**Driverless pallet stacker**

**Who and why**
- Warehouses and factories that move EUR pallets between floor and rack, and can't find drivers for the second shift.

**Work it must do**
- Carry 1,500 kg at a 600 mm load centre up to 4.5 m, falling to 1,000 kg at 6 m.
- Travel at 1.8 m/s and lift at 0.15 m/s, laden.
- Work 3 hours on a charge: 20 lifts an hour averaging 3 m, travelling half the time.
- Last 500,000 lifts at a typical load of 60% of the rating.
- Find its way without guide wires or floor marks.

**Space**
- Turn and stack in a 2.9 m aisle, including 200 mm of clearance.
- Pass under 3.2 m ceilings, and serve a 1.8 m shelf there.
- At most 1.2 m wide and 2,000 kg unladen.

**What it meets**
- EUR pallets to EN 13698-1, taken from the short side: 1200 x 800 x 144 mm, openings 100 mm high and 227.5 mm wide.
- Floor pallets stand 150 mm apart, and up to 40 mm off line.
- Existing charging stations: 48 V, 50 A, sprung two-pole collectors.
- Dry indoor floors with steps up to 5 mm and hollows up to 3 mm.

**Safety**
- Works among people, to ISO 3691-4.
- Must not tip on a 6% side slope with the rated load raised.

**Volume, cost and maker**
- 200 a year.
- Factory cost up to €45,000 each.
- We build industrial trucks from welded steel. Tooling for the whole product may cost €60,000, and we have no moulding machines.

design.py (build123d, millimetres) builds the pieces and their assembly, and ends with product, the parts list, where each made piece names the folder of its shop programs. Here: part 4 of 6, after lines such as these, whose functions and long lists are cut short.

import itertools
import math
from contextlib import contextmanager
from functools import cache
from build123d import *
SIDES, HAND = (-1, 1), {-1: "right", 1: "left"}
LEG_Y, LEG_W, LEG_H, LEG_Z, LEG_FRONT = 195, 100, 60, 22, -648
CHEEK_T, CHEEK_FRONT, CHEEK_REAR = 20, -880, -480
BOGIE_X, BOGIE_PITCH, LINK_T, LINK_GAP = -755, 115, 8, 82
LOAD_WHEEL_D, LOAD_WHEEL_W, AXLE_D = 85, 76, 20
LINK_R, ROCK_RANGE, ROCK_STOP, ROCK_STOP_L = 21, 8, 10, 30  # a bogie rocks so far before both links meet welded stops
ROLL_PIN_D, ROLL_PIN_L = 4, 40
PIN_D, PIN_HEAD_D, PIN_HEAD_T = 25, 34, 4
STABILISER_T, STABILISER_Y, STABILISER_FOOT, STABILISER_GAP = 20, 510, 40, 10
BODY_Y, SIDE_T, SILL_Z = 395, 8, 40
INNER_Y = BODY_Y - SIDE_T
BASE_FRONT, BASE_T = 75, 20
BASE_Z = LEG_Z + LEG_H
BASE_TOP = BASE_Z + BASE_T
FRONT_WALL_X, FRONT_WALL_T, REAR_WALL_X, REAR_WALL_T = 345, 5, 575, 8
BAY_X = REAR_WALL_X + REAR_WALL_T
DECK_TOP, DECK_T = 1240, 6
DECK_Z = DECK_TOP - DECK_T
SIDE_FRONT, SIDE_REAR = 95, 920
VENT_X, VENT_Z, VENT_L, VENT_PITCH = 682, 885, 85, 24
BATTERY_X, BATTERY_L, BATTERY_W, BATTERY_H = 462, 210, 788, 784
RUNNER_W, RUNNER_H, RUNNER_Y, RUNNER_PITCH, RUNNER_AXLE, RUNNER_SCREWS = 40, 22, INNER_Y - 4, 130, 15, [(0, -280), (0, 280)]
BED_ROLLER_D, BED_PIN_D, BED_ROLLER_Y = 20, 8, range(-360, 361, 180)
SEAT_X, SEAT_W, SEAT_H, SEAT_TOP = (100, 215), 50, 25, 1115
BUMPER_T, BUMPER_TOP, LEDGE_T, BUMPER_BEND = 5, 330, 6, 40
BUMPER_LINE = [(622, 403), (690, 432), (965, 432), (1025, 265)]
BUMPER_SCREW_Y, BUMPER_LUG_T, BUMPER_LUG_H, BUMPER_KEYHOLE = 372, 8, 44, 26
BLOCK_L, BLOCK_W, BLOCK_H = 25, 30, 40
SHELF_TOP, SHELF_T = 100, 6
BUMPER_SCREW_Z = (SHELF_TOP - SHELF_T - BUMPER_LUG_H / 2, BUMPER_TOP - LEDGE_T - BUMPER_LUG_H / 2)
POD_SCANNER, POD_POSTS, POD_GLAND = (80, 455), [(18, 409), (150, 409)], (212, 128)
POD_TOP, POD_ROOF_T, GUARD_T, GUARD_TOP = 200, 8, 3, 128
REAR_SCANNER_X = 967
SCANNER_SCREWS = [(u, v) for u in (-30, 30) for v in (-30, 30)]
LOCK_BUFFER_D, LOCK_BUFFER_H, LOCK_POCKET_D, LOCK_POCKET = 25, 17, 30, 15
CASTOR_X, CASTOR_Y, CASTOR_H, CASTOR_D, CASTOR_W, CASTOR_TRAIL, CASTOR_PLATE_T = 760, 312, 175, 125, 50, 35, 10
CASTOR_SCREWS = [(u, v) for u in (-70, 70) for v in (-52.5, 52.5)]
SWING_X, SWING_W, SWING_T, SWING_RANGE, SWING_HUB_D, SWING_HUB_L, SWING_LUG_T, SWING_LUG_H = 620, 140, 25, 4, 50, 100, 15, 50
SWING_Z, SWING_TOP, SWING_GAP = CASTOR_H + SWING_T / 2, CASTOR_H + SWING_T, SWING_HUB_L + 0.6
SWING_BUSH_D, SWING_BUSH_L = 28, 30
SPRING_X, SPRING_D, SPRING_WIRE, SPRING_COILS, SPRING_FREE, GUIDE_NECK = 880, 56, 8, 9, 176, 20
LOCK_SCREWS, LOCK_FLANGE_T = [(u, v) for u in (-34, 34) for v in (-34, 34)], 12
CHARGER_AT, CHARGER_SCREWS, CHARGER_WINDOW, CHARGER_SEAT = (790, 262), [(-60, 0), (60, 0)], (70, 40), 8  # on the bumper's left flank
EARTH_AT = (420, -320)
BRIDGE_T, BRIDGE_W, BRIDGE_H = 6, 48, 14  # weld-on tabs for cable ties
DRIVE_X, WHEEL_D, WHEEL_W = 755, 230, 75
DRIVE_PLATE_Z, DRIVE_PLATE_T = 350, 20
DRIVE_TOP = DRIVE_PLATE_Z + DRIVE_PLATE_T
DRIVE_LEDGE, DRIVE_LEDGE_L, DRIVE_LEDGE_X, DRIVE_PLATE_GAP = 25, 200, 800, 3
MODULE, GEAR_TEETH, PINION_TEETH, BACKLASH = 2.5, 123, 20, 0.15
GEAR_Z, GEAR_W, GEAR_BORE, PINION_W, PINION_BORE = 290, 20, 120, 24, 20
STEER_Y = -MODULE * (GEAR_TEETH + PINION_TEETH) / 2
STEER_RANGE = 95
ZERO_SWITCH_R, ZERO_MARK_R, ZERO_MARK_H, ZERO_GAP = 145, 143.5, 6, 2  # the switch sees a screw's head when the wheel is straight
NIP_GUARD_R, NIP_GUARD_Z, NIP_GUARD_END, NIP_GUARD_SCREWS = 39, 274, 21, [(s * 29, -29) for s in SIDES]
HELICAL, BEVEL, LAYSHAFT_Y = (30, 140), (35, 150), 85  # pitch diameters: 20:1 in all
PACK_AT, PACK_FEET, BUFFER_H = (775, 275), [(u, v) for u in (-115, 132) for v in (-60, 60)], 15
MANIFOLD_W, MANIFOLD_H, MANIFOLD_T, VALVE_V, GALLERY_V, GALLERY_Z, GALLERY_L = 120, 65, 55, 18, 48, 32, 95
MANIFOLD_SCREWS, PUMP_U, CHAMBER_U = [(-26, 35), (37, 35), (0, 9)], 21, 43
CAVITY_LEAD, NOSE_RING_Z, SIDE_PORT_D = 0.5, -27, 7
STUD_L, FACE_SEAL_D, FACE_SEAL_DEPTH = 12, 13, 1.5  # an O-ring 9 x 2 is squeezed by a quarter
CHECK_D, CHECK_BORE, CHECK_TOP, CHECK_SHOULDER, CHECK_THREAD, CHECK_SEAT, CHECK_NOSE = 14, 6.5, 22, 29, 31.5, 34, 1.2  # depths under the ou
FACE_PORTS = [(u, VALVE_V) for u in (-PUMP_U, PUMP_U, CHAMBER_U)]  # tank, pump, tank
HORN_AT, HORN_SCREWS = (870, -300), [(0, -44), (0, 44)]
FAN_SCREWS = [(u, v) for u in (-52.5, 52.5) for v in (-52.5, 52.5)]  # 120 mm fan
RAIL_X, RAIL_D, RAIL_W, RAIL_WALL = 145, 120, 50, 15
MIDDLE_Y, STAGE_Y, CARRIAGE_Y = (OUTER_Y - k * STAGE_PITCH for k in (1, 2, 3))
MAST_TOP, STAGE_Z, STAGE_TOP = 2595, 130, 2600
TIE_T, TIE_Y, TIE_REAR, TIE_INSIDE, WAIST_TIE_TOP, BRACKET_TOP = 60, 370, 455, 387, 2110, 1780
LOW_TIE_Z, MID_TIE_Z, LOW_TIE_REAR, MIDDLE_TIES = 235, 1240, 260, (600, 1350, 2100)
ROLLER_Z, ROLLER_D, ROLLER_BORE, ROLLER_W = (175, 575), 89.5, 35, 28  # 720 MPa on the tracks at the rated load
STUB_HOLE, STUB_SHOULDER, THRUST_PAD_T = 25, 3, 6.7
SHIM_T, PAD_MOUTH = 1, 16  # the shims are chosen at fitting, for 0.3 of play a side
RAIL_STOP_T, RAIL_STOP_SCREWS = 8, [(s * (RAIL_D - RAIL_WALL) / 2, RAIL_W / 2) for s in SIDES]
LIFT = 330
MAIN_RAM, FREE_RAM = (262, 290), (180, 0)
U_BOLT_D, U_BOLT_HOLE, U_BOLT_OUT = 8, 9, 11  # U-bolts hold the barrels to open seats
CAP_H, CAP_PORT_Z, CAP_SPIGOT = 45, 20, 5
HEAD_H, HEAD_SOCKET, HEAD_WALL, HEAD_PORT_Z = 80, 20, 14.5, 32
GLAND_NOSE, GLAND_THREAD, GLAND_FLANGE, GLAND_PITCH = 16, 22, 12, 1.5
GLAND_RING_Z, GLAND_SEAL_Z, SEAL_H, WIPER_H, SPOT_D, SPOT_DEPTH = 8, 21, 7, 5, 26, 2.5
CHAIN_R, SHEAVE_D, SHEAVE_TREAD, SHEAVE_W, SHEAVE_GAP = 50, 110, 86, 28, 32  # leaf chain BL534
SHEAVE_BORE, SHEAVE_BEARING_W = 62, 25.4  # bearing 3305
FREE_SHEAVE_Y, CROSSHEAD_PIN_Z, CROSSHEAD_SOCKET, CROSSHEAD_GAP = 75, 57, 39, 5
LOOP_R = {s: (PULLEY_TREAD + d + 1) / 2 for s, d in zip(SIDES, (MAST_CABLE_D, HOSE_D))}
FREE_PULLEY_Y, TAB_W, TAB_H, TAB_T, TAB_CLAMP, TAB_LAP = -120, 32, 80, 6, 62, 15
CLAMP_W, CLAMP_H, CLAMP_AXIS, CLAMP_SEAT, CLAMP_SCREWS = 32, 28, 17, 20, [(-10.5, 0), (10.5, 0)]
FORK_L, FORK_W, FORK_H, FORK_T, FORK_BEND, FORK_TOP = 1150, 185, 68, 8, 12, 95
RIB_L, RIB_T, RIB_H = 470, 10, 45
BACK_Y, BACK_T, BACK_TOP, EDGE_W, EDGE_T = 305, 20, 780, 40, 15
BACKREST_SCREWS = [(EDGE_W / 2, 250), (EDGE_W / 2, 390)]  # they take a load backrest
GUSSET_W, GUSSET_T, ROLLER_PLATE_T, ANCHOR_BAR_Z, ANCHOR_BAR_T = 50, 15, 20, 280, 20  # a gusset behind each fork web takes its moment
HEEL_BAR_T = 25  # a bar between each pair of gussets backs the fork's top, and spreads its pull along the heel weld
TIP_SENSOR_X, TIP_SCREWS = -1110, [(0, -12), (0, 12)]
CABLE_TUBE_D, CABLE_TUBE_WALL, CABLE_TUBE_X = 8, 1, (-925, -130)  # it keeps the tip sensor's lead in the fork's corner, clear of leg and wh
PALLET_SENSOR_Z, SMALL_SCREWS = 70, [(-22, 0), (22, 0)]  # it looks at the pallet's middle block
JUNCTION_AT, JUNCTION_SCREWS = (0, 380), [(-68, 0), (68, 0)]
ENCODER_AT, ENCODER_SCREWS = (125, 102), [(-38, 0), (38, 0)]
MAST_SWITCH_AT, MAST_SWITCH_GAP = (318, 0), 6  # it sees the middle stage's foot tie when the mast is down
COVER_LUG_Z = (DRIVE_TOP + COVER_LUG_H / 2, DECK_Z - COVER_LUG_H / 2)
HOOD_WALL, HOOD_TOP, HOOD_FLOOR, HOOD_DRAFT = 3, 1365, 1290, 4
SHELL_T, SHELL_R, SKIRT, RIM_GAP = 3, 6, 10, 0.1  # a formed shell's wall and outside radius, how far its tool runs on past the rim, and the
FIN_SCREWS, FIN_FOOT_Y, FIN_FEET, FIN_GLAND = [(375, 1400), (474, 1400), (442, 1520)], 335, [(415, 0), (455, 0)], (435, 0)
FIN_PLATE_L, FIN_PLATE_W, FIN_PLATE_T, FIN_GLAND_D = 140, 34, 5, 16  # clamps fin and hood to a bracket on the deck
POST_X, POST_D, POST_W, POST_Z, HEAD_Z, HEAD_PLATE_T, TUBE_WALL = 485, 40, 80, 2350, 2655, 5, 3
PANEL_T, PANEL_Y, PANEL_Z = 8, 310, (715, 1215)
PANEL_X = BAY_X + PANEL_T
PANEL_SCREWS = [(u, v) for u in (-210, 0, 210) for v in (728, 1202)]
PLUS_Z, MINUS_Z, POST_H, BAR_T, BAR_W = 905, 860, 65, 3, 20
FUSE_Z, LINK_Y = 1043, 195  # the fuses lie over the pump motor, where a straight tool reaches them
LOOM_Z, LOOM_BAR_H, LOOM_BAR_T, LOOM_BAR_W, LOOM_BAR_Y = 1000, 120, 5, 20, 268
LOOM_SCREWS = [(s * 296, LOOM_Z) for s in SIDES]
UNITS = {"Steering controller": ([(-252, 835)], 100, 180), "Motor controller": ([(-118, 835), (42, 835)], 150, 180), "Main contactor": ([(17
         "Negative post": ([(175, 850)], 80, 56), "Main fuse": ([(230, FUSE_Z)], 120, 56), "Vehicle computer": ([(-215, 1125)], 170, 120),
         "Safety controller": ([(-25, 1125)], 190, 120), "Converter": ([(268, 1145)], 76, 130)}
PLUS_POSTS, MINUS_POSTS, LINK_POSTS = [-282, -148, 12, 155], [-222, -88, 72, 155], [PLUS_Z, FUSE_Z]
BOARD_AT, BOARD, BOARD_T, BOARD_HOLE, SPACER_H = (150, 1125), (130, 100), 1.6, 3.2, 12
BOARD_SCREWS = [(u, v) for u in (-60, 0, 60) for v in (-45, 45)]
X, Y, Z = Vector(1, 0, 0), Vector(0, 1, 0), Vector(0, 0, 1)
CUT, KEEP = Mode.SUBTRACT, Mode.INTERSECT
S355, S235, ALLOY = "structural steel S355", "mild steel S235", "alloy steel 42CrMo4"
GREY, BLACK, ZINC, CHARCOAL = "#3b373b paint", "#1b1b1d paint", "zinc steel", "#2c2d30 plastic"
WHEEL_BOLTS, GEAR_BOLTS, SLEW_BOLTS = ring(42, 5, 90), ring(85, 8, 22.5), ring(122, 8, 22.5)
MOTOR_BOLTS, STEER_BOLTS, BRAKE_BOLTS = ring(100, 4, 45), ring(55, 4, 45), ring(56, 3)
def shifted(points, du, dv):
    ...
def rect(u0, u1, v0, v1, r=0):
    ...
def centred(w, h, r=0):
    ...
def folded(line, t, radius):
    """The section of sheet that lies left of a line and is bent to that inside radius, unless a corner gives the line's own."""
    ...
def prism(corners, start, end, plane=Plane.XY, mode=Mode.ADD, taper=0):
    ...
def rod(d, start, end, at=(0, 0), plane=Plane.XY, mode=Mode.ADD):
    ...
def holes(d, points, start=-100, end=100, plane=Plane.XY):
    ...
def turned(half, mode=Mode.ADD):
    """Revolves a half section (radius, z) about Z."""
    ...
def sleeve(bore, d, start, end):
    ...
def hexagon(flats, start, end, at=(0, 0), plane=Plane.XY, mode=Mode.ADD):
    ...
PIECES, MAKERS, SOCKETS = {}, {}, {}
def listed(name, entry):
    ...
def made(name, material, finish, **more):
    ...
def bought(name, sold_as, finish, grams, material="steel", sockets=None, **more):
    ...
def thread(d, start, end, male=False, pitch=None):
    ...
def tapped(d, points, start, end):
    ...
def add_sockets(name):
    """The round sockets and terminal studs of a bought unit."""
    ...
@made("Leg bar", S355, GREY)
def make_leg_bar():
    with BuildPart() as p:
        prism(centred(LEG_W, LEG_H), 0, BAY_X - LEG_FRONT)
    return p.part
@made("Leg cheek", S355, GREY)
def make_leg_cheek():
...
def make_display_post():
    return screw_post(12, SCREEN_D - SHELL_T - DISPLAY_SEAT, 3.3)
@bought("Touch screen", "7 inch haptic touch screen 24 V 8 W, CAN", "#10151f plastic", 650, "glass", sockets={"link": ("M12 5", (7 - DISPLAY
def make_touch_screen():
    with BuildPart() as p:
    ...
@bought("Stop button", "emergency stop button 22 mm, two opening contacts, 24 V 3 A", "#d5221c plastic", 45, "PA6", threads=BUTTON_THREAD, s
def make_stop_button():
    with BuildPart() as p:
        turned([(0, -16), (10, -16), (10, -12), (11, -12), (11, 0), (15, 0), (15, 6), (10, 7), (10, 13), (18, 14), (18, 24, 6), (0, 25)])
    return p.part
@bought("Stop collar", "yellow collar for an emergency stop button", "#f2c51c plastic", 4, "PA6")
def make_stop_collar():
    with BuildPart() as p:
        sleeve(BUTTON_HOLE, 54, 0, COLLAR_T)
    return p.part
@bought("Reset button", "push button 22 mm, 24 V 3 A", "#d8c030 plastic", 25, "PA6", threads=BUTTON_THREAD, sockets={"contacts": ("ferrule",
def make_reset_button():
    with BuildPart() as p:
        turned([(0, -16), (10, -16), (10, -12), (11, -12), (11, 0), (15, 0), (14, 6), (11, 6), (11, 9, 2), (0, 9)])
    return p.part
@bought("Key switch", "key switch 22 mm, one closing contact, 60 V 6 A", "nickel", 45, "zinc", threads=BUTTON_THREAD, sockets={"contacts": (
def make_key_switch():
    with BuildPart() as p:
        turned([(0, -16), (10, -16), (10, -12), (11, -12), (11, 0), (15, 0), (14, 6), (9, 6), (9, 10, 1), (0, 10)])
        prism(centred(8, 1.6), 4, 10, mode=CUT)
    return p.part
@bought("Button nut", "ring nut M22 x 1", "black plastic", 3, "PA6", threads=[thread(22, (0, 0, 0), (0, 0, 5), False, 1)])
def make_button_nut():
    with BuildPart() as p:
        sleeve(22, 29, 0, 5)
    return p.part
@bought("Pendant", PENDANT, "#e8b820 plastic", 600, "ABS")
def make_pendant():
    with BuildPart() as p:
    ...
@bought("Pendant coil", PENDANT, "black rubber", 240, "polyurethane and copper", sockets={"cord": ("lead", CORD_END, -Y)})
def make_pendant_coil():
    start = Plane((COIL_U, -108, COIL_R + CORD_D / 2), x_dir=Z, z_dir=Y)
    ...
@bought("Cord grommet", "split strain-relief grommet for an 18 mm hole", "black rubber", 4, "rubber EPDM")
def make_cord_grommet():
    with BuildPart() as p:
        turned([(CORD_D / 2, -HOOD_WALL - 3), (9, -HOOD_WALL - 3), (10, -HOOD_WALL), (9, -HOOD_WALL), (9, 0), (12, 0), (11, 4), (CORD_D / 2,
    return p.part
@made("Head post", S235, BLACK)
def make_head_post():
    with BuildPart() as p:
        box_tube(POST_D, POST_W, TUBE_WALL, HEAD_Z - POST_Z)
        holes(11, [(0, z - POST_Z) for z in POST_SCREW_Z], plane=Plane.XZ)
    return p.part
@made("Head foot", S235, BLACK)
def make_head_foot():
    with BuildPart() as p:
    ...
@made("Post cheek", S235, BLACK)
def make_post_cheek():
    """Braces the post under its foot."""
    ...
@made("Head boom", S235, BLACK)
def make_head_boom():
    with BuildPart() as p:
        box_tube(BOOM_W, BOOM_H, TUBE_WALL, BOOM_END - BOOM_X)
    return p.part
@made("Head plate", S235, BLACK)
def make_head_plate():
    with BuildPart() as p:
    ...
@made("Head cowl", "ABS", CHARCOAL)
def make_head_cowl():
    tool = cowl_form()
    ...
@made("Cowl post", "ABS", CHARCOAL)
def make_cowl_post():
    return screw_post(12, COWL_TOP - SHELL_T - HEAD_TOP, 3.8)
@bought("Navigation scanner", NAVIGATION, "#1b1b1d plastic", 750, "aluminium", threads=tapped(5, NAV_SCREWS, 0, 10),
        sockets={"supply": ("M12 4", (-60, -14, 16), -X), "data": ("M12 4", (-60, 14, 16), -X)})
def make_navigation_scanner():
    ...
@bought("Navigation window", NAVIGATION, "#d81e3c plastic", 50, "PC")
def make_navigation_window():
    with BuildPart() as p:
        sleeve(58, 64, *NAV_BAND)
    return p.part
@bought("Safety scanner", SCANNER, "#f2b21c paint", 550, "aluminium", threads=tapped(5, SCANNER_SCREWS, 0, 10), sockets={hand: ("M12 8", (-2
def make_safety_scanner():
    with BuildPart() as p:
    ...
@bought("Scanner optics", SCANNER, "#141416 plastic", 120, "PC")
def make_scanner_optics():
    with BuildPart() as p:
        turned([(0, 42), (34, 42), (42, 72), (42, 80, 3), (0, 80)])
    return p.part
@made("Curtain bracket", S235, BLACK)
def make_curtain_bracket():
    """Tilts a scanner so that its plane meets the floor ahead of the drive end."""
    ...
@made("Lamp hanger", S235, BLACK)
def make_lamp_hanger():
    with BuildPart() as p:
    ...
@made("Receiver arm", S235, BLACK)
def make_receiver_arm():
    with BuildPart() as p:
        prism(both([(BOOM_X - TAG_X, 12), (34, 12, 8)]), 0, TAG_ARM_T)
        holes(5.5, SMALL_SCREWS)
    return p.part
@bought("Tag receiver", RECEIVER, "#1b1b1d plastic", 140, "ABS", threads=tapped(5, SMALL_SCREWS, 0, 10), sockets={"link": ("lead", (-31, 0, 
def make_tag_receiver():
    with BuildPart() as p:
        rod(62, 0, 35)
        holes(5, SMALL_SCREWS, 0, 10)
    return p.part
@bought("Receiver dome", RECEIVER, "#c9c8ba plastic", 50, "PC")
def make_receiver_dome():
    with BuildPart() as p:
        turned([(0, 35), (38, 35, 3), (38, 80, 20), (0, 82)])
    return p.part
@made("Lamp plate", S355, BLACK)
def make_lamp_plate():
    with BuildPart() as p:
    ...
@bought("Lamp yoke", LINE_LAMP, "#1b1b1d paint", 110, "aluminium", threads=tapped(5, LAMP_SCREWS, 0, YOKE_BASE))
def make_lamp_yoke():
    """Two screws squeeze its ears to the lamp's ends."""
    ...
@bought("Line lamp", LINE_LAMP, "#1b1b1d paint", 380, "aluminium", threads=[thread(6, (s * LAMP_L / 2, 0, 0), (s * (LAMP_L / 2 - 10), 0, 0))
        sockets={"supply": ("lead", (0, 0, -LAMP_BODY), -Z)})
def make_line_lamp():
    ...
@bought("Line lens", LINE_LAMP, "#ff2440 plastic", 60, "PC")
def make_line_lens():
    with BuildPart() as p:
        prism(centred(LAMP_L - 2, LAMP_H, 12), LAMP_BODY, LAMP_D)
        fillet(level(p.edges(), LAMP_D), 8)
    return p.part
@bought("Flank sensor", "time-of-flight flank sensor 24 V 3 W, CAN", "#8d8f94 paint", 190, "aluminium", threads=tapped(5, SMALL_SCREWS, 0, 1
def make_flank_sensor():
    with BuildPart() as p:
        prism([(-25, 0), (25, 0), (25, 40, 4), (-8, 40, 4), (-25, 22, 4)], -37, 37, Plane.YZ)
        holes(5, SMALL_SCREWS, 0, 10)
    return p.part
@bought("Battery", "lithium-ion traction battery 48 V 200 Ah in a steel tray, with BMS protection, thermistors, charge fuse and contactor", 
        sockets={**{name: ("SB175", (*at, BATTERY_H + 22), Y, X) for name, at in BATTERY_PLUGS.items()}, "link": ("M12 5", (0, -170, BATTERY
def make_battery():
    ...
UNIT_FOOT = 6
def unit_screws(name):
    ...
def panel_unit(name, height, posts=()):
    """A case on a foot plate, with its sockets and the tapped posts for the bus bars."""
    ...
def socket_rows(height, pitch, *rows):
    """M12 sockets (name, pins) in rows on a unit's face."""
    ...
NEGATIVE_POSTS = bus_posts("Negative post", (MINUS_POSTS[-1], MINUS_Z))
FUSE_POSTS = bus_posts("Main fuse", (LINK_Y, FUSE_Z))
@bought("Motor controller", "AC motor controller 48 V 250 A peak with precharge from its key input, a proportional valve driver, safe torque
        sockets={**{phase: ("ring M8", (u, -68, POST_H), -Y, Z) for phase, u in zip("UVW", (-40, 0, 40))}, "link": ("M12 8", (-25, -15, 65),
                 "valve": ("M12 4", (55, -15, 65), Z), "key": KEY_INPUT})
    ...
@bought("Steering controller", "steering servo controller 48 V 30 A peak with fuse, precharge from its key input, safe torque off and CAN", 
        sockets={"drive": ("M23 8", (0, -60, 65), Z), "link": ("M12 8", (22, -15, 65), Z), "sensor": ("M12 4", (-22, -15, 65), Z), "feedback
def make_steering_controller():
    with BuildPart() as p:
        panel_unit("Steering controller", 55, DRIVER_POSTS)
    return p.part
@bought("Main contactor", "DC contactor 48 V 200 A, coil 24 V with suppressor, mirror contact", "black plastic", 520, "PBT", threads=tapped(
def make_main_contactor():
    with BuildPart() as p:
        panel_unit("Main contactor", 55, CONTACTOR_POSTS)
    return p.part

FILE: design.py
@bought("Negative post", "insulated distribution post 250 A", "#26282c plastic", 180, "PBT", threads=tapped(6, NEGATIVE_POSTS, POST_H, POST_H - 12),
        sockets={"battery": ("ring M8", (18, -12, POST_H), -Y, Z), "logic": ("lead", (16, 14, 55), Z)})
def make_negative_post():
    with BuildPart() as p:
        panel_unit("Negative post", 55, NEGATIVE_POSTS)
    return p.part


@bought("Main fuse", "fuse holder 58 V with a 160 A main fuse and a 10 A logic fuse", "#7a2a22 plastic", 260, "PBT", threads=tapped(6, FUSE_POSTS, POST_H, POST_H - 12),
        sockets={"battery": ("ring M8", (30, 0, POST_H), X, Z), "logic": ("lead", (-5, 22, 55), Z), "key": ("lead", (-60, 0, 12), -X)})
def make_main_fuse():
    with BuildPart() as p:
        panel_unit("Main fuse", 55, FUSE_POSTS)
    return p.part


@bought("Vehicle computer", "vehicle and navigation computer 24 V 20 W with WLAN, CAN and Ethernet", "aluminium", 1300, "aluminium",
        sockets=socket_rows(50, 22, [("battery", 5), ("board", 5), ("safety", 5)],
                            [("carriage", 5), ("nav supply", 4), ("nav data", 4), ("tags", 5), ("right flank", 5), ("left flank", 5), ("screen", 5)]))
def make_vehicle_computer():
    with BuildPart() as p:
        panel_unit("Vehicle computer", 50)
    return p.part


@bought("Safety controller", "safety controller PL d 24 V with encoder inputs, CANopen Safety and M12 ports", "#f2b21c plastic", 900, "PBT",
        sockets=socket_rows(50, 22, [("right scanner", 8), ("steering", 8), ("angle", 8), ("rear scanner", 8), ("traction", 8), ("speed", 8), ("pump", 8), ("left scanner", 8)],
                            [("height", 5), ("mast", 4), ("brake", 4), ("right lock", 4), ("left lock", 4), ("pressure", 4), ("valve", 4), ("contactor", 4)],
                            [("computer", 5), ("curtain", 8), ("chain", 4), ("screen stop", 4), ("reset", 4), ("mast stop", 4), ("pendant", 8), ("supply", 4)]))
def make_safety_controller():
    with BuildPart() as p:
        panel_unit("Safety controller", 50)
    return p.part


@bought("Converter", "DC/DC converter 48 V to 24 V 360 W with a remote on input", "aluminium", 700, "aluminium", sockets={"in": ("lead", (0, -40, 45), Z), "out": ("lead", (0, 30, 45), Z), "key": ("ferrule", (20, 0, 45), Z)})
def make_converter():
    with BuildPart() as p:
        panel_unit("Converter", 45)
    return p.part


@made("Electrical panel", "aluminium 5052-H32", "aluminium")
def make_electrical_panel():
    """Lies flat on the bulkhead, which takes the controllers' heat."""
    with BuildPart() as p:
        prism(rect(-PANEL_Y, PANEL_Y, *PANEL_Z, 8), 0, PANEL_T)
        holes(6.6, PANEL_SCREWS)
        holes(5, [s for name, (places, _, _) in UNITS.items() for at in places for s in shifted(unit_screws(name), *at)] + LOOM_SCREWS)
        holes(3, shifted(BOARD_SCREWS, *BOARD_AT))
    return p.part


def bus_bar(posts):
    prism(rect(posts[0] - 11, posts[-1] + 11, -BAR_W / 2, BAR_W / 2, 4), 0, BAR_T)
    holes(6.6, [(u, 0) for u in posts])


@made("Plus bar", "copper", "copper")
def make_plus_bar():
    with BuildPart() as p:
        bus_bar(PLUS_POSTS)
    return p.part


@made("Minus bar", "copper", "copper")
def make_minus_bar():
    with BuildPart() as p:
        bus_bar(MINUS_POSTS)
    return p.part


@made("Link bar", "copper", "#b5281e paint")
def make_link_bar():
    """It lies ahead of the contactor, so it is coated but for its ends."""
    with BuildPart() as p:
        bus_bar(LINK_POSTS)
    return p.part


@made("Loom bar", S355, ZINC)
def make_loom_bar():
    half = [(PANEL_Y, 0), (LOOM_BAR_Y, 0), (LOOM_BAR_Y, LOOM_BAR_H - LOOM_BAR_T)]
    with BuildPart() as p:
        prism(folded([(-u, v) for u, v in half] + half[::-1], LOOM_BAR_T, 7.5), -LOOM_BAR_W / 2, LOOM_BAR_W / 2, Plane.XZ)
        holes(5.5, shifted(LOOM_SCREWS, 0, -LOOM_Z))
    return p.part


@made("Interface board", "FR4", "green plastic")
def make_interface_board():
    with BuildPart() as p:
        prism(centred(*BOARD), 0, BOARD_T)
        holes(BOARD_HOLE, BOARD_SCREWS)
    return p.part


@bought("Board spacer", "hexagon spacer M3 x 12, male and female", "brass", 3, "brass", threads=[thread(3, (0, 0, 0), (0, 0, -6), True), thread(3, (0, 0, SPACER_H), (0, 0, SPACER_H - 7))])
def make_board_spacer():
    with BuildPart() as p:
        hexagon(5.5, 0, SPACER_H)
        rod(3, -6, 0)
        holes(3, [(0, 0)], SPACER_H - 7, SPACER_H)
    return p.part


FAN_T, FAN_GUARD_T = 25, 2.5


@bought("Fan", "fan 120 x 25, 24 V 3 W", "black plastic", 160, "PBT", sockets={"supply": ("lead", (0, 60, 14), Y)})
def make_fan():
    # frame and impeller as one piece
    with BuildPart() as p:
        prism(centred(120, 120, 6), 0, FAN_T)
        holes(114, [(0, 0)])
        rod(44, 0, FAN_T)
        with PolarLocations(38, 7), Locations(Location((0, 0, FAN_T / 2), (40, 0, 0))):
            Box(40, 24, 1.5)
        holes(4.5, FAN_SCREWS)
    return p.part


@bought("Fan guard", "finger guard for a 120 mm fan", "black plastic", 18, "ABS")
def make_fan_guard():
    with BuildPart() as p:
        prism(centred(120, 120, 6), 0, FAN_GUARD_T)
        for d in range(54, 115, 15):
            turned(rect(d / 2 - 5.5, d / 2, 0, FAN_GUARD_T), CUT)
        for spoke in (centred(116, 3), centred(3, 116)):
            prism(spoke, 0, FAN_GUARD_T)
        holes(4.5, FAN_SCREWS)
    return p.part


@bought("Horn", "multi-tone sounder 24 V 3 W", "black plastic", 180, "ABS", sockets={"supply": ("lead", (-25, 0, 48), Z)})
def make_horn():
    with BuildPart() as p:
        prism(centred(30, 104, 10), 0, UNIT_FOOT)
        turned([(0, 0), (35, 0), (35, 48, 4), (18, 48), (6, 30), (0, 30)])
        holes(5.5, HORN_SCREWS)
    return p.part


@bought("Charging contact", "charging contact plate 48 V 50 A, two poles, for a sprung collector on the station", "#26282c plastic", 500, "PA6", sockets={"poles": ("SB50", (10, 0, -17), -X, Y)})
def make_charging_contact():
    with BuildPart() as p:
        prism([(-75, 0), (75, 0), (75, 6), (45, 18), (-45, 18), (-75, 6)], -45, 45, Plane.XZ)
        for s in SIDES:
            prism(shifted(centred(86, 26, 5), 0, s * 24), 18, 19)
        prism(rect(10, 30, -18, 18, 3), -27, 0)  # socket
        holes(6.6, CHARGER_SCREWS)
        holes(13, CHARGER_SCREWS, CHARGER_SEAT, 20)
    return p.part


@bought("Earthing chain", "earthing chain with an M8 eye", ZINC, 45)
def make_earthing_chain():
    # bolted to bare metal; drawn down to the floor, without the links that drag on it
    with BuildPart() as p:
        prism(rect(-12, 26, -10, 10, 6), 0, 4)
        for k, plane in enumerate((Plane.XZ, Plane.YZ.offset(20), Plane.XZ)):
            with BuildSketch(plane), Locations((20 * (k != 1), 18.2 + 24 * k)):
                SlotOverall(31, 14, rotation=90)
                SlotOverall(23, 6, rotation=90, mode=CUT)
            extrude(amount=2, both=True)
        holes(9, [(0, 0)])
    return p.part


ENCODER_H = 100


@bought("Height encoder", "two-channel safety draw-wire encoder 6 m with broken-wire detection, 24 V, CANopen Safety", "aluminium", 900, "aluminium", sockets={"link": ("M12 5", (0, -50, 45), -Y)})
def make_height_encoder():
    with BuildPart() as p:
        prism(centred(92, 70, 6), 0, UNIT_FOOT)
        prism(rect(-40, 40, UNIT_FOOT - 1, ENCODER_H - 10, 14), -28, 28, Plane.YZ)
        rod(14, ENCODER_H - 12, ENCODER_H)
        add_sockets("Height encoder")
        holes(5.5, ENCODER_SCREWS)
    return p.part


@bought("Mast switch", "inductive safety switch, 10 mm range, 24 V, two OSSD outputs", "#f2b21c plastic", 60, "PBT", sockets={"out": ("lead", (-15, 0, 16), -X)})
def make_mast_switch():
    with BuildPart() as p:
        prism(centred(58, 20, 5), 0, UNIT_FOOT)
        prism(centred(30, 30, 3), 0, STAGE_Z - BASE_TOP - MAST_SWITCH_GAP)
        holes(5.5, SMALL_SCREWS)
    return p.part


@bought("Fork tip sensor", "photoelectric fork-tip sensor 24 V", "#2a62b8 plastic", 40, "ABS", threads=tapped(4, TIP_SCREWS, 0, 10), sockets={"out": ("lead", (18, 0, 10), X)})
def make_fork_tip_sensor():
    with BuildPart() as p:
        prism(centred(36, 36, 3), 0, 20)
        holes(4, TIP_SCREWS, 0, 10)
    return p.part


@bought("Pallet sensor", "photoelectric pallet sensor 24 V", "#2a62b8 plastic", 45, "ABS", sockets={"out": ("lead", (0, 15, 14), Y)})
def make_pallet_sensor():
    with BuildPart() as p:
        prism(centred(58, 20, 5), 0, UNIT_FOOT)
        prism(centred(30, 30, 3), 0, 26)
        holes(5.5, SMALL_SCREWS)
    return p.part


@bought("Carriage module", "CAN input module IP67, three M8 ports, 24 V", "#26282c plastic", 160, "PBT",
        sockets={"link": ("M12 5", (-30, 30, 16), Y), **{name: ("M8 4", (u, -30, 16), -Y) for name, u in (("right tip", -30), ("pallet", 0), ("left tip", 30))}})
def make_carriage_module():
    with BuildPart() as p:
        prism(centred(150, 24, 6), 0, UNIT_FOOT)
        prism(centred(120, 40, 4), 0, 30)
        add_sockets("Carriage module")
        holes(5.5, JUNCTION_SCREWS)
    return p.part


# ---- Bushes that keep cables off the edges of their holes

def cable_bush(hole, plate):
    """Pushed in from its flange's side until its barb springs out behind the plate."""
    r, bore = hole / 2, hole / 2 - 1.5
    with BuildPart() as p:
        turned([(bore, -plate - 2, 1), (r, -plate - 2), (r + 0.7, -plate), (r, -plate), (r, 0), (r + 3, 0), (r + 3, 2), (bore, 2, 1.5)])
    return p.part


@bought("Pod bush", "cable grommet for a 26 hole in 8 plate", "black rubber", 2, "rubber NBR")
def make_pod_bush():
    return cable_bush(26, SIDE_T)


@bought("Nose bush", "cable grommet for a 26 hole in 20 plate", "black rubber", 4, "rubber NBR")
def make_nose_bush():
    return cable_bush(26, DRIVE_PLATE_T)


@bought("Base bush", "cable grommet for a 50 hole in 20 plate", "black rubber", 8, "rubber NBR")
def make_base_bush():
    return cable_bush(50, BASE_T)


@bought("Deck bush", "cable grommet for a 50 hole in 6 plate", "black rubber", 4, "rubber NBR")
def make_deck_bush():
    return cable_bush(50, DECK_T)


@bought("Fin bush", "cable grommet for a 16 hole in 16 plate", "black rubber", 2, "rubber NBR")
def make_fin_bush():
    return cable_bush(FIN_GLAND_D, 2 * FIN_PLATE_T + SHELL_T + HOOD_WALL)


@bought("Gusset bush", "cable grommet for a 16 hole in 15 plate", "black rubber", 2, "rubber NBR")
def make_gusset_bush():
    return cable_bush(16, GUSSET_T)


# ======== Standard screws and nuts

CAP_HEADS = {3: 5.5, 4: 7, 5: 8.5, 6: 10, 8: 13, 10: 16, 12: 18, 16: 24}
BUTTON_HEADS = {4: (7.6, 2.2), 6: (10.5, 3.3), 8: (14, 4.4)}
PAN_HEADS = {2.9: (5.5, 2.4), 4.2: (8, 3.5), 4.8: (9.1, 4)}
STANDARDS = {"Cap screw": "ISO4762 M", "Button screw": "ISO7380 M", "Sunk screw": "ISO10642 M", "Tapping screw": "TAPPING "}


def make_screw(kind, d, length):
    r = d / 2
    tip = [(0, -length), (0.1 * d, -length), (r, 0.8 * d - length)] if kind == "Tapping screw" else [(0, -length), (r - 0.5, -length), (r, 0.5 - length)]
    if kind == "Cap screw":
        top, key = d, 0.8 * d
        head = [(r, 0), (CAP_HEADS[d] / 2, 0), (CAP_HEADS[d] / 2, 0.9 * d), (CAP_HEADS[d] / 2 - 0.1 * d, d)]
    elif kind == "Sunk screw":
        top, key = 0, 0.63 * d
        head = [(r, -0.62 * d), (1.12 * d, 0)]
    else:
        (across, top), key = (BUTTON_HEADS if kind == "Button screw" else PAN_HEADS)[d], 0.55 * d
        head = [(r, 0), (across / 2, 0), (across / 2, 0.25 * top), (0.4 * across, 0.65 * top), (0.24 * across, top)]
    with BuildPart() as p:
        turned(tip + head + [(0, top)])
        hexagon(key, top - 0.4 * d, top, mode=CUT)
    return p.part

def screw(kind, d, length):
    """The name of that screw, which is entered in the list of pieces."""
    size = f"{STANDARDS[kind]}{d}x{length}"
    name = f"{kind} {size.split()[1]}"
    if name not in PIECES:
        listed(name, {"bought": size})(lambda: make_screw(kind, d, length))
    return name


@listed("Nut M16", {"bought": "ISO4032 M16"})
def make_nut_m16():
    with BuildPart() as p:
        hexagon(24, 0, NUT_H)
        holes(16, [(0, 0)])
    return p.part


@listed("Nut M8", {"bought": "ISO4032 M8"})
def make_nut_m8():
    with BuildPart() as p:
        hexagon(13, 0, 6.8)
        holes(8, [(0, 0)])
    return p.part


WASHER_T = 1.6


@bought("Wide washer", "wide washer 6.4 x 18 x 1.6", ZINC, 2.8)
def make_wide_washer():
    with BuildPart() as p:
        sleeve(6.4, 18, 0, WASHER_T)  # ISO 7093
    return p.part

# ======== Where each copy stands, in the order of assembly

PLACES, BODIES, STEPS, ON_BODY = {}, {"chassis": []}, [[]], ["chassis"]
JOINS, JOINTS, STOPS, SPRINGS, FOLLOWERS = [], [], [], [], []
HERE = Location()


def flat(z):
    return Pos(0, 0, z)


def upright(side, y, t):
    """For a plate drawn in (x, z) that lies from y to y + t out on that side."""
    return Plane.XZ.offset(y if side < 0 else -y - t).location


def across(x):
    """For a plate drawn in (y, z)."""
    return Plane.YZ.offset(x).location


def handed(side, z, t):
    """For a flat piece drawn at +y, which is turned over for the other side."""
    return flat(z) if side > 0 else flat(z + t) * Rot(180, 0, 0)


def facing(at, out, x=None):
    return Plane(origin=at, z_dir=out, x_dir=x).location


def point(place, at=(0, 0, 0)):
    return (place * Pos(*at)).position


def way_of(place, way=Z):
    return point(place, way) - point(place)


def numbers(vector):
    return [round(c, 4) + 0 for c in vector]


def put(piece, places, way=Z, body=None, along_with=False, travel=300, **more):
    """Places copies of a piece and gives their names. way: the side they come from, or their path outward; a join's word names what they are joined to."""
    names = []
    for place in places if isinstance(places, list) else [places]:
        PLACES.setdefault(piece, []).append(place)
        names.append(f"{piece}-{len(PLACES[piece])}")
    BODIES.setdefault(body or ON_BODY[-1], []).extend(names)
    for kind in ("weld", "press", "glue", "rests", "magnet"):
        JOINS.extend([name, other, kind] for other in more.pop(kind, ()) for name in names)
    if along_with:
        STEPS[-1][-1]["put"] += names
    else:
        STEPS[-1].append({"put": list(names), **moved(way, travel), **more})
    return names


def moved(way, travel):
    return {"path": [numbers(move) for move in way]} if isinstance(way, list) else {"from": numbers(way), "travel": travel}


@contextmanager
def aside(name, way=Z, body=None, travel=500):
    """What is put inside this block is built aside, and then goes in as one."""
    STEPS.append([])
    ON_BODY.append(body or ON_BODY[-1])
    yield
    ON_BODY.pop()
    steps = STEPS.pop()
    STEPS[-1] += [{"group": name, "steps": steps}, {"put": ["@" + name], **moved(way, travel)}]


def fasten(kind, d, length, place, points, z, under=False, body=None, path=None):
    """Screws through those points of a placed piece, their heads on its face z."""
    heads = [place * Pos(*p, z) * Rot(180 * under, 0, 0) for p in points]
    return put(screw(kind + " screw", d, length), heads, path or way_of(heads[0]), body, travel=length + 5)


def hinge(name, on, at, axis, **more):
    """A joint that turns the body of the same name."""
    JOINTS.append({"name": name, "type": "hinge", "on": on, "moves": name, "at": numbers(at), "axis": numbers(axis), **more})
    return name


def slide(name, on, at, low, high, **more):
    JOINTS.append({"name": name, "type": "slide", "on": on, "moves": name, "at": numbers(at), "axis": [0, 0, 1], "range": [low, high], **more})
    return name


CENTRE = [(0, 0)]


def end_washer(place, body=None):
    washer = put("End washer", place, way_of(place), body, travel=60)
    fasten("Button", 8, 16, place, CENTRE, PIN_HEAD_T, body=body)
    return washer


def pinned(piece, place, grip):
    put(piece, place, -way_of(place))
    end_washer(place * flat(grip))


WELDED_BRIDGES = {}


def weld_bridges():
    """The tie bridges of all copies that are there by now."""
    there = [copy for body in BODIES.values() for copy in body]
    for name, (on, at, out, along) in BRIDGES.items():
        if on in there and name not in WELDED_BRIDGES:
            WELDED_BRIDGES[name], = put("Tie bridge", facing(at, along.cross(out), along) * flat(-BRIDGE_T / 2), out, travel=20, weld=[on])


def with_bridges(piece, place, way=Z, **joins):
    """A plate that gets its tie bridges before it goes into its weldment."""
    with aside(f"{piece.lower()} {len(PLACES.get(piece, ())) + 1}", way):
        name = put(piece, place, **joins)
        weld_bridges()
    return name


def weld_lugs(z, way, on):
    for s in SIDES:
        seat = cover_seat(s, z)
        out = Vector(seat.z_dir.X, seat.z_dir.Y).normalized()
        put("Cover lug", facing(seat.origin, out.cross(Z), out), way, weld=on)


ROCKED_AXLE, ROCK_STOPS = Vector(BOGIE_PITCH / 2, 0, -BOGIE_RISE).rotate(Axis.Y, -ROCK_RANGE), {}


def build_chassis():
    base = put("Base plate", flat(BASE_Z))
    weld_bridges()
    for s in SIDES:
        leg = put("Leg bar", facing((LEG_FRONT, s * LEG_Y, LEG_Z + LEG_H / 2), X, Y), -Z, weld=base)
        cheeks = [put("Leg cheek", Pos(0, s * LEG_Y) * upright(k, LEG_W / 2, CHEEK_T), k * Y, travel=100, weld=leg)[0] for k in SIDES]
        put("Leg nose", facing((CHEEK_FRONT + 3 + NOSE_T / 2, s * LEG_Y - LEG_W / 2, LEG_Z + LEG_H / 2), Y, X), -X, weld=cheeks)
        for k, cheek in zip(SIDES, cheeks):
            over = Vector(BOGIE_X - ROCK_STOP_L / 2, s * LEG_Y + k * (LEG_W - ROCK_STOP) / 2, LEG_Z + LEG_H / 2 + round(ROCKED_AXLE.Z, 1) + LINK_R + ROCK_STOP / 2)
            ROCK_STOPS[s] = put("Rock stop", [facing(over + X * end * round(ROCKED_AXLE.X), X, Y) for end in SIDES], weld=[cheek])
    front = with_bridges("Front bulkhead", across(FRONT_WALL_X), weld=base)
    rear = with_bridges("Rear bulkhead", across(REAR_WALL_X), weld=base)
    put("Swing lug", [Pos(SWING_X, s * CASTOR_Y, SWING_Z) * upright(k, SWING_GAP / 2, SWING_LUG_T) for s in SIDES for k in SIDES], X, weld=rear)
    ledges = [plane.location * facing((0, DRIVE_LEDGE / 2, -DRIVE_LEDGE / 2), X, Y) for plane in LEDGE_PLANES]
    put("Drive ledge", ledges[-1], X, weld=rear)
    walls = []
    for s, ledge in zip(SIDES, ledges):
        wall = with_bridges("Side plate", upright(s, INNER_Y, SIDE_T), s * Y, weld=base + front + rear)
        put("Mast seat", handed(s, SEAT_TOP - SEAT_H, SEAT_H), weld=wall)
        put("Drive ledge", ledge, X, weld=wall)
        put("Bumper block", [facing((SIDE_REAR - BLOCK_L, s * BUMPER_SCREW_Y, z), X, Y) for z in BUMPER_SCREW_Z], X, weld=wall)
        foot = put("Stabiliser", facing((SIDE_FRONT - STABILISER_T / 2, 0, 0), s * X, s * Y) * flat(-STABILISER_T / 2), -X, weld=base + wall + [f"Leg bar-{1 + (s > 0)}"])
        floor = put("Pod floor", handed(s, SHELF_TOP - SHELF_T, SHELF_T), s * Y, weld=wall + foot)
        put("Pod post", [Pos(x, s * y, SHELF_TOP) for x, y in POD_POSTS], weld=floor)
        put("Pod guard", handed(s, SILL_Z, GUARD_TOP - SILL_Z), s * Y, weld=floor)
        walls += wall
    deck = with_bridges("Deck", flat(DECK_Z), weld=walls + front + rear)
    put("Hood post", [Pos(*at, DECK_TOP) for at in HOOD_SCREWS], weld=deck)
    put("Fin bracket", [HERE, Pos(2 * FIN_GLAND[0], 0) * Rot(0, 0, 180)], weld=deck)
    weld_lugs(COVER_LUG_Z[1], -Z, deck)


def build_bogie(s):
    pin = Vector(BOGIE_X, s * LEG_Y, LEG_Z + LEG_H / 2)
    bogie = hinge(f"{HAND[s]} bogie", "chassis", pin, Y, range=[-ROCK_RANGE, ROCK_RANGE], holds_by="load")  # it is the floor that rocks it
    centre = pin - Z * BOGIE_RISE
    with aside(bogie, -Z, bogie):
        links = put("Bogie link", Pos(centre) * upright(-1, LINK_GAP / 2, LINK_T))
        for k, end in zip(SIDES, ("front", "rear")):
            hub = centre + X * k * BOGIE_PITCH / 2
            wheel = hinge(f"{HAND[s]} {end} wheel", bogie, hub, Y)
            put("Wheel axle", facing(hub, Y, X) * flat(-LINK_GAP / 2 - LINK_T - 0.5), Y)
            put("Axle spacer", facing(hub, -Y) * flat(LOAD_WHEEL_W / 2), Y)
            with aside(wheel, Y):
                core = put("Load wheel", facing(hub, Y), body=wheel)
                for out in (Y, -Y):
                    seat = facing(hub, out) * flat(LOAD_WHEEL_W / 2 - 14)
                    put("Wheel bearing outer", seat, out, wheel, press=core)
                    put("Wheel bearing inner", seat, along_with=True)
            put("Axle spacer", facing(hub, Y) * flat(LOAD_WHEEL_W / 2), Y)
        links += put("Bogie link", Pos(centre) * upright(1, LINK_GAP / 2, LINK_T), Y)
        for link, side in zip(links, SIDES):
            put("Roll pin", [Pos(centre + (k * BOGIE_PITCH / 2, side * (LINK_GAP + LINK_T) / 2, -ROLL_PIN_L / 2)) for k in SIDES], press=[link])
    pinned("Bogie pin", facing(pin, -s * Y) * flat(-BOGIE_GRIP / 2), BOGIE_GRIP)
    STOPS.extend({"joint": bogie, "at": -k * ROCK_RANGE, "between": [links[-1], stop]} for k, stop in zip(SIDES, ROCK_STOPS[s]))


def build_castor(s):
    place, n = Pos(CASTOR_X, s * CASTOR_Y), 1 + (s > 0)
    pivot, seat = facing((SWING_X, s * CASTOR_Y, SWING_Z), s * Y, X), Vector(SPRING_X, s * CASTOR_Y, SWING_TOP)
    swing = hinge(f"{HAND[s]} swing arm", "chassis", point(pivot), -Y, range=[-SWING_RANGE, SWING_RANGE], holds_by="load")
    lock, flange = slide(f"{HAND[s]} lock", "chassis", point(place, (0, 0, SWING_TOP + 60)), -15, 15), facing(point(place, (0, 0, DRIVE_PLATE_Z)), -Z, X)
    put("Lock cylinder", flange, -Z)
    pocket = place * flat(SWING_TOP - LOCK_POCKET)
    plunger = put("Lock plunger", pocket * flat(LOCK_BUFFER_H), body=lock, along_with=True)
    fasten("Cap", 8, 25, flange, LOCK_SCREWS, LOCK_FLANGE_T)
    spring, = put("Castor spring", Pos(seat), -Z)
    with aside(swing, -Z, swing):
        arm = put("Swing arm", Pos(0, s * CASTOR_Y, CASTOR_H))
        hub = put("Swing hub", pivot, -X, weld=arm)
        for out in (Y, -Y):
            put("Swing bush", facing(point(pivot), out) * flat(SWING_HUB_L / 2 - SWING_BUSH_L - 1), out, press=hub)
        buffer = put("Lock buffer", pocket)
    put("Swing pin", pivot * flat(-SWING_GAP / 2 - SWING_LUG_T), -s * Y, travel=140)
    put("Roll pin", Pos(point(pivot, (0, 0, -(SWING_GAP + SWING_LUG_T) / 2))) * flat(-ROLL_PIN_L / 2), -Z, press=[f"Swing lug-{n + 1}"])
    washer = end_washer(facing((seat.X, seat.Y, SWING_Z - SWING_STOP), -Z))
    swivel = hinge(f"{HAND[s]} castor", swing, point(place, (0, 0, CASTOR_H - 30)), Z)
    put("Castor plate", place, -Z, swing)
    put("Castor fork", place, body=swivel, along_with=True)
    for k, twin in zip(SIDES, ("inner", "outer")):
        axle = point(place, (-CASTOR_TRAIL, s * k * (CASTOR_W / 2 + 1.2), CASTOR_D / 2))
        put("Castor wheel", facing(axle, Y), body=hinge(f"{swivel} {twin} wheel", swivel, axle, Y), along_with=True)
    for k in SIDES:
        fasten("Cap", 12, 30, place, [at for at in CASTOR_SCREWS if k * at[1] > 0], CASTOR_H - CASTOR_PLATE_T, True, swing, [Z * -32, Y * k * 24, Z * -300])
    SPRINGS.append({"copy": spring, "from": [swing, numbers(seat)], "to": ["chassis", [seat.X, seat.Y, DRIVE_PLATE_Z]]})
    FOLLOWERS.append({"joint": lock, "between": plunger + buffer, "toward": -1})
    STOPS.extend({"joint": swing, "at": k * SWING_RANGE, "between": arm + stop} for k, stop in zip(SIDES, (washer, [f"Spring guide-{n}"])))


def fit_scanner(place, way, grip):
    name = put("Safety scanner", place, way)
    put("Scanner optics", place, along_with=True)
    fasten("Cap", 5, 12, place, SCANNER_SCREWS, -grip, under=True)
    return name


def build_underside():
    put("Base bush", Pos(*BASE_GLAND, BASE_TOP))
    put("Deck bush", [Pos(*at, DECK_TOP) for at in DECK_GLANDS])
    for s in SIDES:
        put("Pod bush", facing((POD_GLAND[0], s * INNER_Y, POD_GLAND[1]), -s * Y), -s * Y)
        build_bogie(s)
        fit_scanner(Pos(POD_SCANNER[0], s * POD_SCANNER[1], SHELF_TOP) * Rot(0, 0, s * 90), Z, SHELF_T)
        put("Pod roof", handed(s, POD_TOP - POD_ROOF_T, POD_ROOF_T))
        fasten("Button", 6, 20, HERE, [(x, s * y) for x, y in POD_POSTS], POD_TOP)
    earth = facing((*EARTH_AT, BASE_Z), -Z, X)
    put("Earthing chain", earth, -Z)
    fasten("Cap", 8, 16, earth, CENTRE, 4)
    for k, end in zip(SIDES, ("front", "rear")):
        bed = Pos(BATTERY_X + k * RUNNER_PITCH / 2, 0, BASE_TOP)
        with aside(f"{end} runner", [Z * 30, Y * 900]):
            runner = put("Battery runner", bed * Plane.XZ.location)
            for n, y in enumerate(BED_ROLLER_Y):
                axle = facing(point(bed, (0, y, RUNNER_AXLE)), X)
                put("Battery roller", axle, body=hinge(f"{end} battery roller {n + 1}", "chassis", point(axle), X))
                put("Roller pin", axle * flat(-RUNNER_W / 2), X, press=runner)
        fasten("Button", 6, 16, bed, RUNNER_SCREWS, TUBE_WALL, path=[Z * 200, Y * 900])


def build_bumper():
    with aside("bumper", X):
        bumper = put("Bumper", HERE)
        band = put("Bumper band", HERE, X, weld=bumper)
        shelf = put("Scanner shelf", Pos(REAR_SCANNER_X, 0, SHELF_TOP - SHELF_T), -Z, weld=band)
        for k, z, on in zip(SIDES, BUMPER_SCREW_Z, (band + shelf, bumper)):
            put("Bumper lug", [facing((SIDE_REAR + BUMPER_LUG_T / 2, 0, z), s * X, s * Y) * flat(-BUMPER_LUG_T / 2) for s in SIDES], k * Z, weld=on)
        put("Bumper ledge", flat(BUMPER_TOP - LEDGE_T), weld=bumper)
        fit_scanner(Pos(REAR_SCANNER_X, 0, SHELF_TOP), -X, SHELF_T)
    fasten("Cap", 10, 30, across(SIDE_REAR), [(s * BUMPER_SCREW_Y, z) for s in SIDES for z in BUMPER_SCREW_Z], BUMPER_LUG_T, path=[X * 150])
    charger = facing((CHARGER_AT[0], BUMPER_LINE[1][1], CHARGER_AT[1]), Y, X)
    put("Charging contact", charger, Y)
    fasten("Button", 6, 16, charger, CHARGER_SCREWS, CHARGER_SEAT)


def build_drive():
    """Built on the bench, on its plate."""
    axis, top = Pos(DRIVE_X, 0), Pos(DRIVE_X, 0, DRIVE_TOP)
    plate = put("Drive plate", axis * flat(DRIVE_PLATE_Z))
    weld_bridges()
    weld_lugs(COVER_LUG_Z[0], Z, plate)
    put("Spring guide", [facing((SPRING_X, s * CASTOR_Y, SWING_Z), -Z) for s in SIDES], -Z, weld=plate)
    put("Nose bush", Pos(*NOSE_GLAND, DRIVE_TOP))
    hub = facing((DRIVE_X, 0, AXLE_Z), Y, X)
    steering = hinge("steering", "chassis", (DRIVE_X, 0, SLEW_Z + 20), Z, range=[-STEER_RANGE, STEER_RANGE])
    traction = hinge("traction", steering, point(hub), Y)
    layshaft = hinge("layshaft", steering, (DRIVE_X, LAYSHAFT_Y, 220), Z)
    rotor = hinge("traction rotor", "chassis", point(top), Z)
    with aside("drive unit", -Z, steering):
        put("Gearbox housing", axis)
        put("Gearbox input", axis, body=rotor, along_with=True)
        put("Gearbox layshaft", axis * Pos(0, LAYSHAFT_Y), body=layshaft, along_with=True)
        put("Gearbox output", hub, body=traction, along_with=True)
        put("Drive rim", hub, -Y, traction)
        put("Drive tyre", hub, body=traction, along_with=True)
        fasten("Cap", 12, 30, hub, WHEEL_BOLTS, 5, under=True, body=traction)
        put("Steering gear", axis * flat(GEAR_Z) * Rot(0, 0, -90))
        fasten("Cap", 6, 12, axis, [(ZERO_MARK_R, 0)], SLEW_Z)
        put("Slewing inner ring", axis * flat(SLEW_Z))
        put("Slewing outer ring", axis * flat(SLEW_Z), body="chassis", along_with=True)
        fasten("Cap", 10, 60, axis, GEAR_BOLTS, SLEW_Z + 24)
    fasten("Cap", 12, 40, top, SLEW_BOLTS, 0)
    put("Zero switch", axis * Pos(ZERO_SWITCH_R, 0, SLEW_Z + ZERO_MARK_H + ZERO_GAP), [Z * 80, X * 200])
    servo = top * Pos(0, STEER_Y)
    pinion = hinge("steering pinion", "chassis", point(servo), Z)
    in_mesh = Rot(0, 0, 90 + 180 / PINION_TEETH)
    with aside("steering motor", [Z * 125, X * 350]):
        put("Steering motor", servo)
        put("Steering shaft", servo * in_mesh, body=pinion, along_with=True)
        put("Steering pinion", servo * in_mesh * flat(SHAFT_END), -Z, pinion)
        end_washer(servo * flat(SHAFT_END) * Rot(180, 0, 0), pinion)
    fasten("Cap", 8, 25, servo, STEER_BOLTS, 12, path=[Z * 300])
    guard = Pos(DRIVE_X, STEER_Y, NIP_GUARD_Z)
    with aside("pinion guard", -Z):
        put("Guard floor", guard * flat(-GUARD_T), -Z, weld=put("Pinion guard", guard))
    fasten("Cap", 6, 90, guard, NIP_GUARD_SCREWS, -GUARD_T, under=True)
    put("Traction motor", top, [Z * 110, X * 400])
    put("Traction rotor", top, body=rotor, along_with=True)
    fasten("Cap", 10, 30, top, MOTOR_BOLTS, 14, path=[Z * 320])
    put("Brake", top * flat(MOTOR_H), [Z * 40, X * 400])
    put("Brake disc", top * flat(MOTOR_H), body=rotor, along_with=True)
    fasten("Cap", 6, 60, top, BRAKE_BOLTS, MOTOR_H + BRAKE_H)


def build_panel():
    face = across(PANEL_X)
    with aside("panel", [X * 100, Z * -12, X * 400]):
        put("Electrical panel", across(BAY_X), X)
        for name, (places, _, _) in UNITS.items():
            put(name, [face * Pos(*at) for at in places], X)
        fasten("Cap", 5, 12, face, [s for name, (places, _, _) in UNITS.items() for at in places for s in shifted(unit_screws(name), *at)], UNIT_FOOT)
        for name, posts, line in (("Plus bar", PLUS_POSTS, Pos(0, PLUS_Z)), ("Minus bar", MINUS_POSTS, Pos(0, MINUS_Z)), ("Link bar", LINK_POSTS, Pos(LINK_Y, 0) * Rot(0, 0, 90))):
            put(name, face * line * flat(POST_H), X)
            fasten("Cap", 6, 12, face * line, [(u, 0) for u in posts], POST_H + BAR_T)
        board = face * Pos(*BOARD_AT, SPACER_H)
        put("Board spacer", [board * Pos(*at, -SPACER_H) for at in BOARD_SCREWS], X)
        put("Interface board", board, X)
        fasten("Cap", 3, 6, board, BOARD_SCREWS, BOARD_T)
        put("Loom bar", face * Pos(0, LOOM_Z), X)
        fasten("Cap", 5, 12, face, LOOM_SCREWS, LOOM_BAR_T)
    fasten("Button", 6, 16, face, PANEL_SCREWS, 0)
    fan = facing((VENT_X, -INNER_Y, VENT_Z), Y, -X)
    put("Fan", fan, X)
    put("Fan guard", fan * flat(FAN_T), X)
    fasten("Cap", 4, 35, fan, FAN_SCREWS, FAN_T + FAN_GUARD_T)
    put("Horn", Pos(*HORN_AT, DRIVE_TOP), X)
    fasten("Cap", 5, 16, Pos(*HORN_AT, DRIVE_TOP), HORN_SCREWS, UNIT_FOOT)


def build_power_pack():
    pack = Pos(*PACK_AT, DRIVE_TOP + BUFFER_H)
    block = pack * MANIFOLD_PLACE.location
    put("Rubber mount", [pack * Pos(*at, -BUFFER_H) for at in PACK_FEET], [Z * 60, X * 400])
    with aside("power pack", [Z * 15, X * 400]):
        put("Oil tank", pack)
        put("Gear pump", pack, along_with=True)
        put("Pump motor", pack, along_with=True)
        with aside("manifold", X):
            put("Manifold", block)
            put("Manifold ring", [block * Pos(*at, FACE_SEAL_DEPTH / 2) for at in FACE_PORTS], -X)
        fasten("Cap", 8, 70, block, MANIFOLD_SCREWS, MANIFOLD_T)
        for piece, plane in zip(("Lowering valve", "Relief valve", "Holding valve"), END_CAVITIES + [TOP_CAVITY]):
            seat = block * plane.location
            with aside(piece.lower(), way_of(seat), travel=60):
                put(piece, seat)
                put("Cartridge ring", seat * flat(-FACE_SEAL_DEPTH / 2), -way_of(seat))
                put("Nose ring", seat * flat(NOSE_RING_Z), -way_of(seat))
        outlet = block * OUTLET_PORTS[1].location
        with aside("check valve", way_of(outlet), travel=60):
            put("Check valve", outlet)
            put("Check ring", outlet * flat(CHECK_NOSE / 2 - CHECK_SEAT), -way_of(outlet))
        for piece, plane in zip(("Hose nipple", "Hose nipple", "Pressure sensor"), OUTLET_PORTS + [SENSOR_PORT]):
            put(piece, block * plane.location, way_of(block * plane.location))
    for s in SIDES:
        fasten("Cap", 8, 12, pack, [at for at in PACK_FEET if s * at[1] > 0], 4, path=[Z * 390, Y * s * 25])


def build_cylinder(name, size, bore, stroke, place, out, rod_body, path):
    """size: Main or Free. out: how far the rod stands out. Gives the port in its head."""
    top = place * flat(gland_z(stroke))
    head = top * flat(GLAND_IN - HEAD_H) * Rot(0, 0, 180 * (size == "Free"))
    gland_ring, rod_seal = ("Free gland ring", "Free rod seal") if size == "Free" else ("Gland ring", "Rod seal")
    with aside(name, path):
        base = put(f"{size} cylinder base", place)
        tube = put(f"{size} barrel", place * flat(CAP_H), weld=base)
        put(f"{size} cylinder head", head, weld=tube)
        with aside(name + " rod", Z, rod_body, STAGE_TOP):
            guide = place * flat(PISTON_Z + out)
            put(f"{size} rod", guide * flat(ROD_SEAT))
            put(f"{size} piston", guide, -Z)
            fasten("Cap", 12, 35, guide, CENTRE, PISTON_SEAT, under=True)
        with aside(name + " gland", travel=600):
            bush = put(f"{size} gland", top)
            put(gland_ring, top * flat(GLAND_RING_Z), -Z)
            put(rod_seal, top * flat(GLAND_SEAL_Z))
            put(f"{size} wiper", top * flat(GLAND_IN + GLAND_FLANGE - WIPER_H), press=bush)
    return head * head_port(bore).location


def fit_u_bolt(piece, place, r, reach):
    """place: on the barrel's axis, facing the nuts."""
    put(piece, place, -way_of(place), travel=150)
    put("Nut M8", [place * Pos(s * (r + U_BOLT_D / 2), 0, reach) for s in SIDES], way_of(place), travel=20)


def roller_seats(y, rise):
    return {s: [facing((RAIL_X, s * y, z + rise), s * Y) for z in ROLLER_Z] for s in SIDES}


def fit_rollers(y, rise=0):
    body = ON_BODY[-1]
    for s, seats in roller_seats(y, rise).items():
        for seat, height in zip(seats, ("low", "high")):
            ring_at = seat * flat(STUB_SHOULDER)
            put("Roller inner ring", ring_at, s * Y)
            put("Mast roller", ring_at, body=hinge(f"{body} {HAND[s]} {height} roller", body, point(ring_at, (0, 0, ROLLER_W / 2)), Y), along_with=True)
            put("Pad shim", seat * flat(STUB_END), s * Y)
            put("Thrust pad", seat * flat(STUB_END + SHIM_T), s * Y)
            fasten("Sunk", 6, 16, seat, CENTRE, STUB_END + SHIM_T + THRUST_PAD_T - (PAD_MOUTH - 2.24 * 6) / 2)


def weld_rails(piece, y, z, **joins):
    return [put(piece, Pos(RAIL_X, s * y, z) * Rot(0, 0, 90 + s * 90), **joins)[0] for s in SIDES]


def fit_stops(y):
    for s in SIDES:
        place = Pos(RAIL_X, s * y, STAGE_TOP) * Rot(0, 0, 90 + s * 90)
        put("Rail stop", place)
        fasten("Button", 8, 20, place, RAIL_STOP_SCREWS, RAIL_STOP_T)


def weld_stubs(holders, y, rise=0):
    """Each stub is plug-welded from behind."""
    for holder, (s, seats) in zip(holders, roller_seats(y, rise).items()):
        put("Roller stub", seats, s * Y, weld=[holder])


def fit_sheave(name, centre, way):
    """A sheave on its bearing, between two spacers."""
    body = hinge(name, ON_BODY[-1], point(centre), Y)
    with aside(name, way):
        wheel = put("Sheave", centre, body=body)
        put("Sheave bearing outer", centre, way_of(centre), body, press=wheel)
        put("Sheave bearing inner", centre, along_with=True)
        for turn in (0, 180):
            seat = centre * Rot(turn, 0, 0) * flat(SHEAVE_BEARING_W / 2)
            put("Sheave spacer", seat, way_of(seat))


ANCHORS = {}


def fit_anchors(name, x, y, top, t, way=Z):
    """Two chain anchors through a plate, each between two nuts."""
    for s in SIDES:
        place = Pos(x, s * y, top)
        with aside(f"{HAND[s]} {name} anchor", way):
            put("Chain anchor", place)
            put("Nut M16", place, -Z)
        put("Nut M16", place * flat(-t - NUT_H), -Z)
        ANCHORS[name, s] = [ON_BODY[-1], numbers(point(place, (0, 0, ANCHOR_EYE + 9)))]


def fit_clamp(piece, place, way=None):
    put(piece, place, way or way_of(place))
    fasten("Cap", 5, 25, place, CLAMP_SCREWS, CLAMP_SEAT, path=way and [way_of(place) * 40, way * 500])


def weld_tab(at, out, on, way=Z):
    """A tab under the clamp of a cable that runs upright through that point; gives the clamp's seat."""
    seat = facing(Vector(at) - out * CLAMP_AXIS, out, Z.cross(out))
    put("Clamp tab", seat * flat(-TAB_T), way, weld=on)
    return seat

def build_carriage():
    up = flat(LIFT)
    back = put("Carriage plate", up * across(0))
    put("Carriage top bar", up * facing((EDGE_W / 2, -BACK_Y - EDGE_T, BACK_TOP - EDGE_T / 2), Y, X), weld=back)
    cheeks = []
    for s in SIDES:
        put("Carriage side bar", up * Pos(EDGE_W / 2, s * (BACK_Y + EDGE_T / 2), FORK_Z), s * Y, weld=back)
        with aside(f"{HAND[s]} fork", -X):
            fork = put("Fork", up * Pos(0, s * LEG_Y, FORK_TOP), weld=back)
            put("Cable tube", up * facing(Vector(CABLE_TUBE_X[0], s * CABLE_TUBE_AT.Y, CABLE_TUBE_AT.Z), X), -Z, weld=fork)  # tacked
            put("Fork rib", [up * facing((0, s * LEG_Y + k * (FORK_INSIDE - RIB_T / 2), FORK_Z + RIB_H / 2), -X, Y) for k in SIDES], -Z, weld=fork + back)
            put("Fork nose", up * Pos(0, s * LEG_Y, FORK_TOP), -X, weld=fork)
            weld_bridges()
        gussets = put("Heel gusset", [up * Pos(0, s * LEG_Y) * upright(k, GUSSET_INSIDE, GUSSET_T) for k in SIDES], X, weld=back)
        put("Heel bar", up * facing((BACK_T + GUSSET_W / 2, s * LEG_Y, FORK_TOP - FORK_T + HEEL_BAR_T / 2), Y, X), X, weld=back + gussets)
        cheeks += put("Roller plate", up * upright(s, CARRIAGE_Y - ROLLER_PLATE_T, ROLLER_PLATE_T), X, weld=back)
    shelf = put("Anchor plate", up * flat(ANCHOR_BAR_Z), X, weld=back + cheeks)
    tab = weld_tab((FREE_RAM[0] - LOOP_R[-1], FREE_PULLEY_Y, LIFT + ANCHOR_BAR_Z + ANCHOR_BAR_T + TAB_CLAMP), -X, shelf)
    weld_stubs(cheeks, CARRIAGE_Y, LIFT)
    fit_rollers(CARRIAGE_Y, LIFT)
    fit_clamp("Cable clamp", tab, Z)
    for piece, at, screws in (("Pallet sensor", (0, PALLET_SENSOR_Z), SMALL_SCREWS), ("Carriage module", JUNCTION_AT, JUNCTION_SCREWS)):
        place = up * across(BACK_T) * Pos(*at)
        put(piece, place, X)
        fasten("Cap", 5, 16, place, screws, UNIT_FOOT)
    fit_anchors("carriage", FREE_RAM[0] - CHAIN_R, FREE_SHEAVE_Y, LIFT + ANCHOR_BAR_Z + ANCHOR_BAR_T, ANCHOR_BAR_T)
    for s in SIDES:
        put("Gusset bush", up * facing((GUSSET_EYE[0], s * (LEG_Y - FORK_W / 2 + 2), GUSSET_EYE[1]), -s * Y), -s * Y, travel=30)
        tip = up * Pos(TIP_SENSOR_X, s * LEG_Y, FORK_TOP)
        put("Fork tip sensor", tip * flat(-FORK_T) * Rot(180, 0, 0), -Z)
        fasten("Sunk", 4, 16, tip, TIP_SCREWS, -0.12)
        side_screws(s, "Cap", 10, 12, shifted(BACKREST_SCREWS, 0, LIFT), BACK_Y + EDGE_T)


FREE_SEAT = LOW_TIE_Z + TIE_T
FREE_ROD_TOP = FREE_SEAT + PISTON_Z + ROD_SEAT + FREE_ROD_L + LIFT / 2
CROSSHEAD_Z = FREE_ROD_TOP - CROSSHEAD_SOCKET
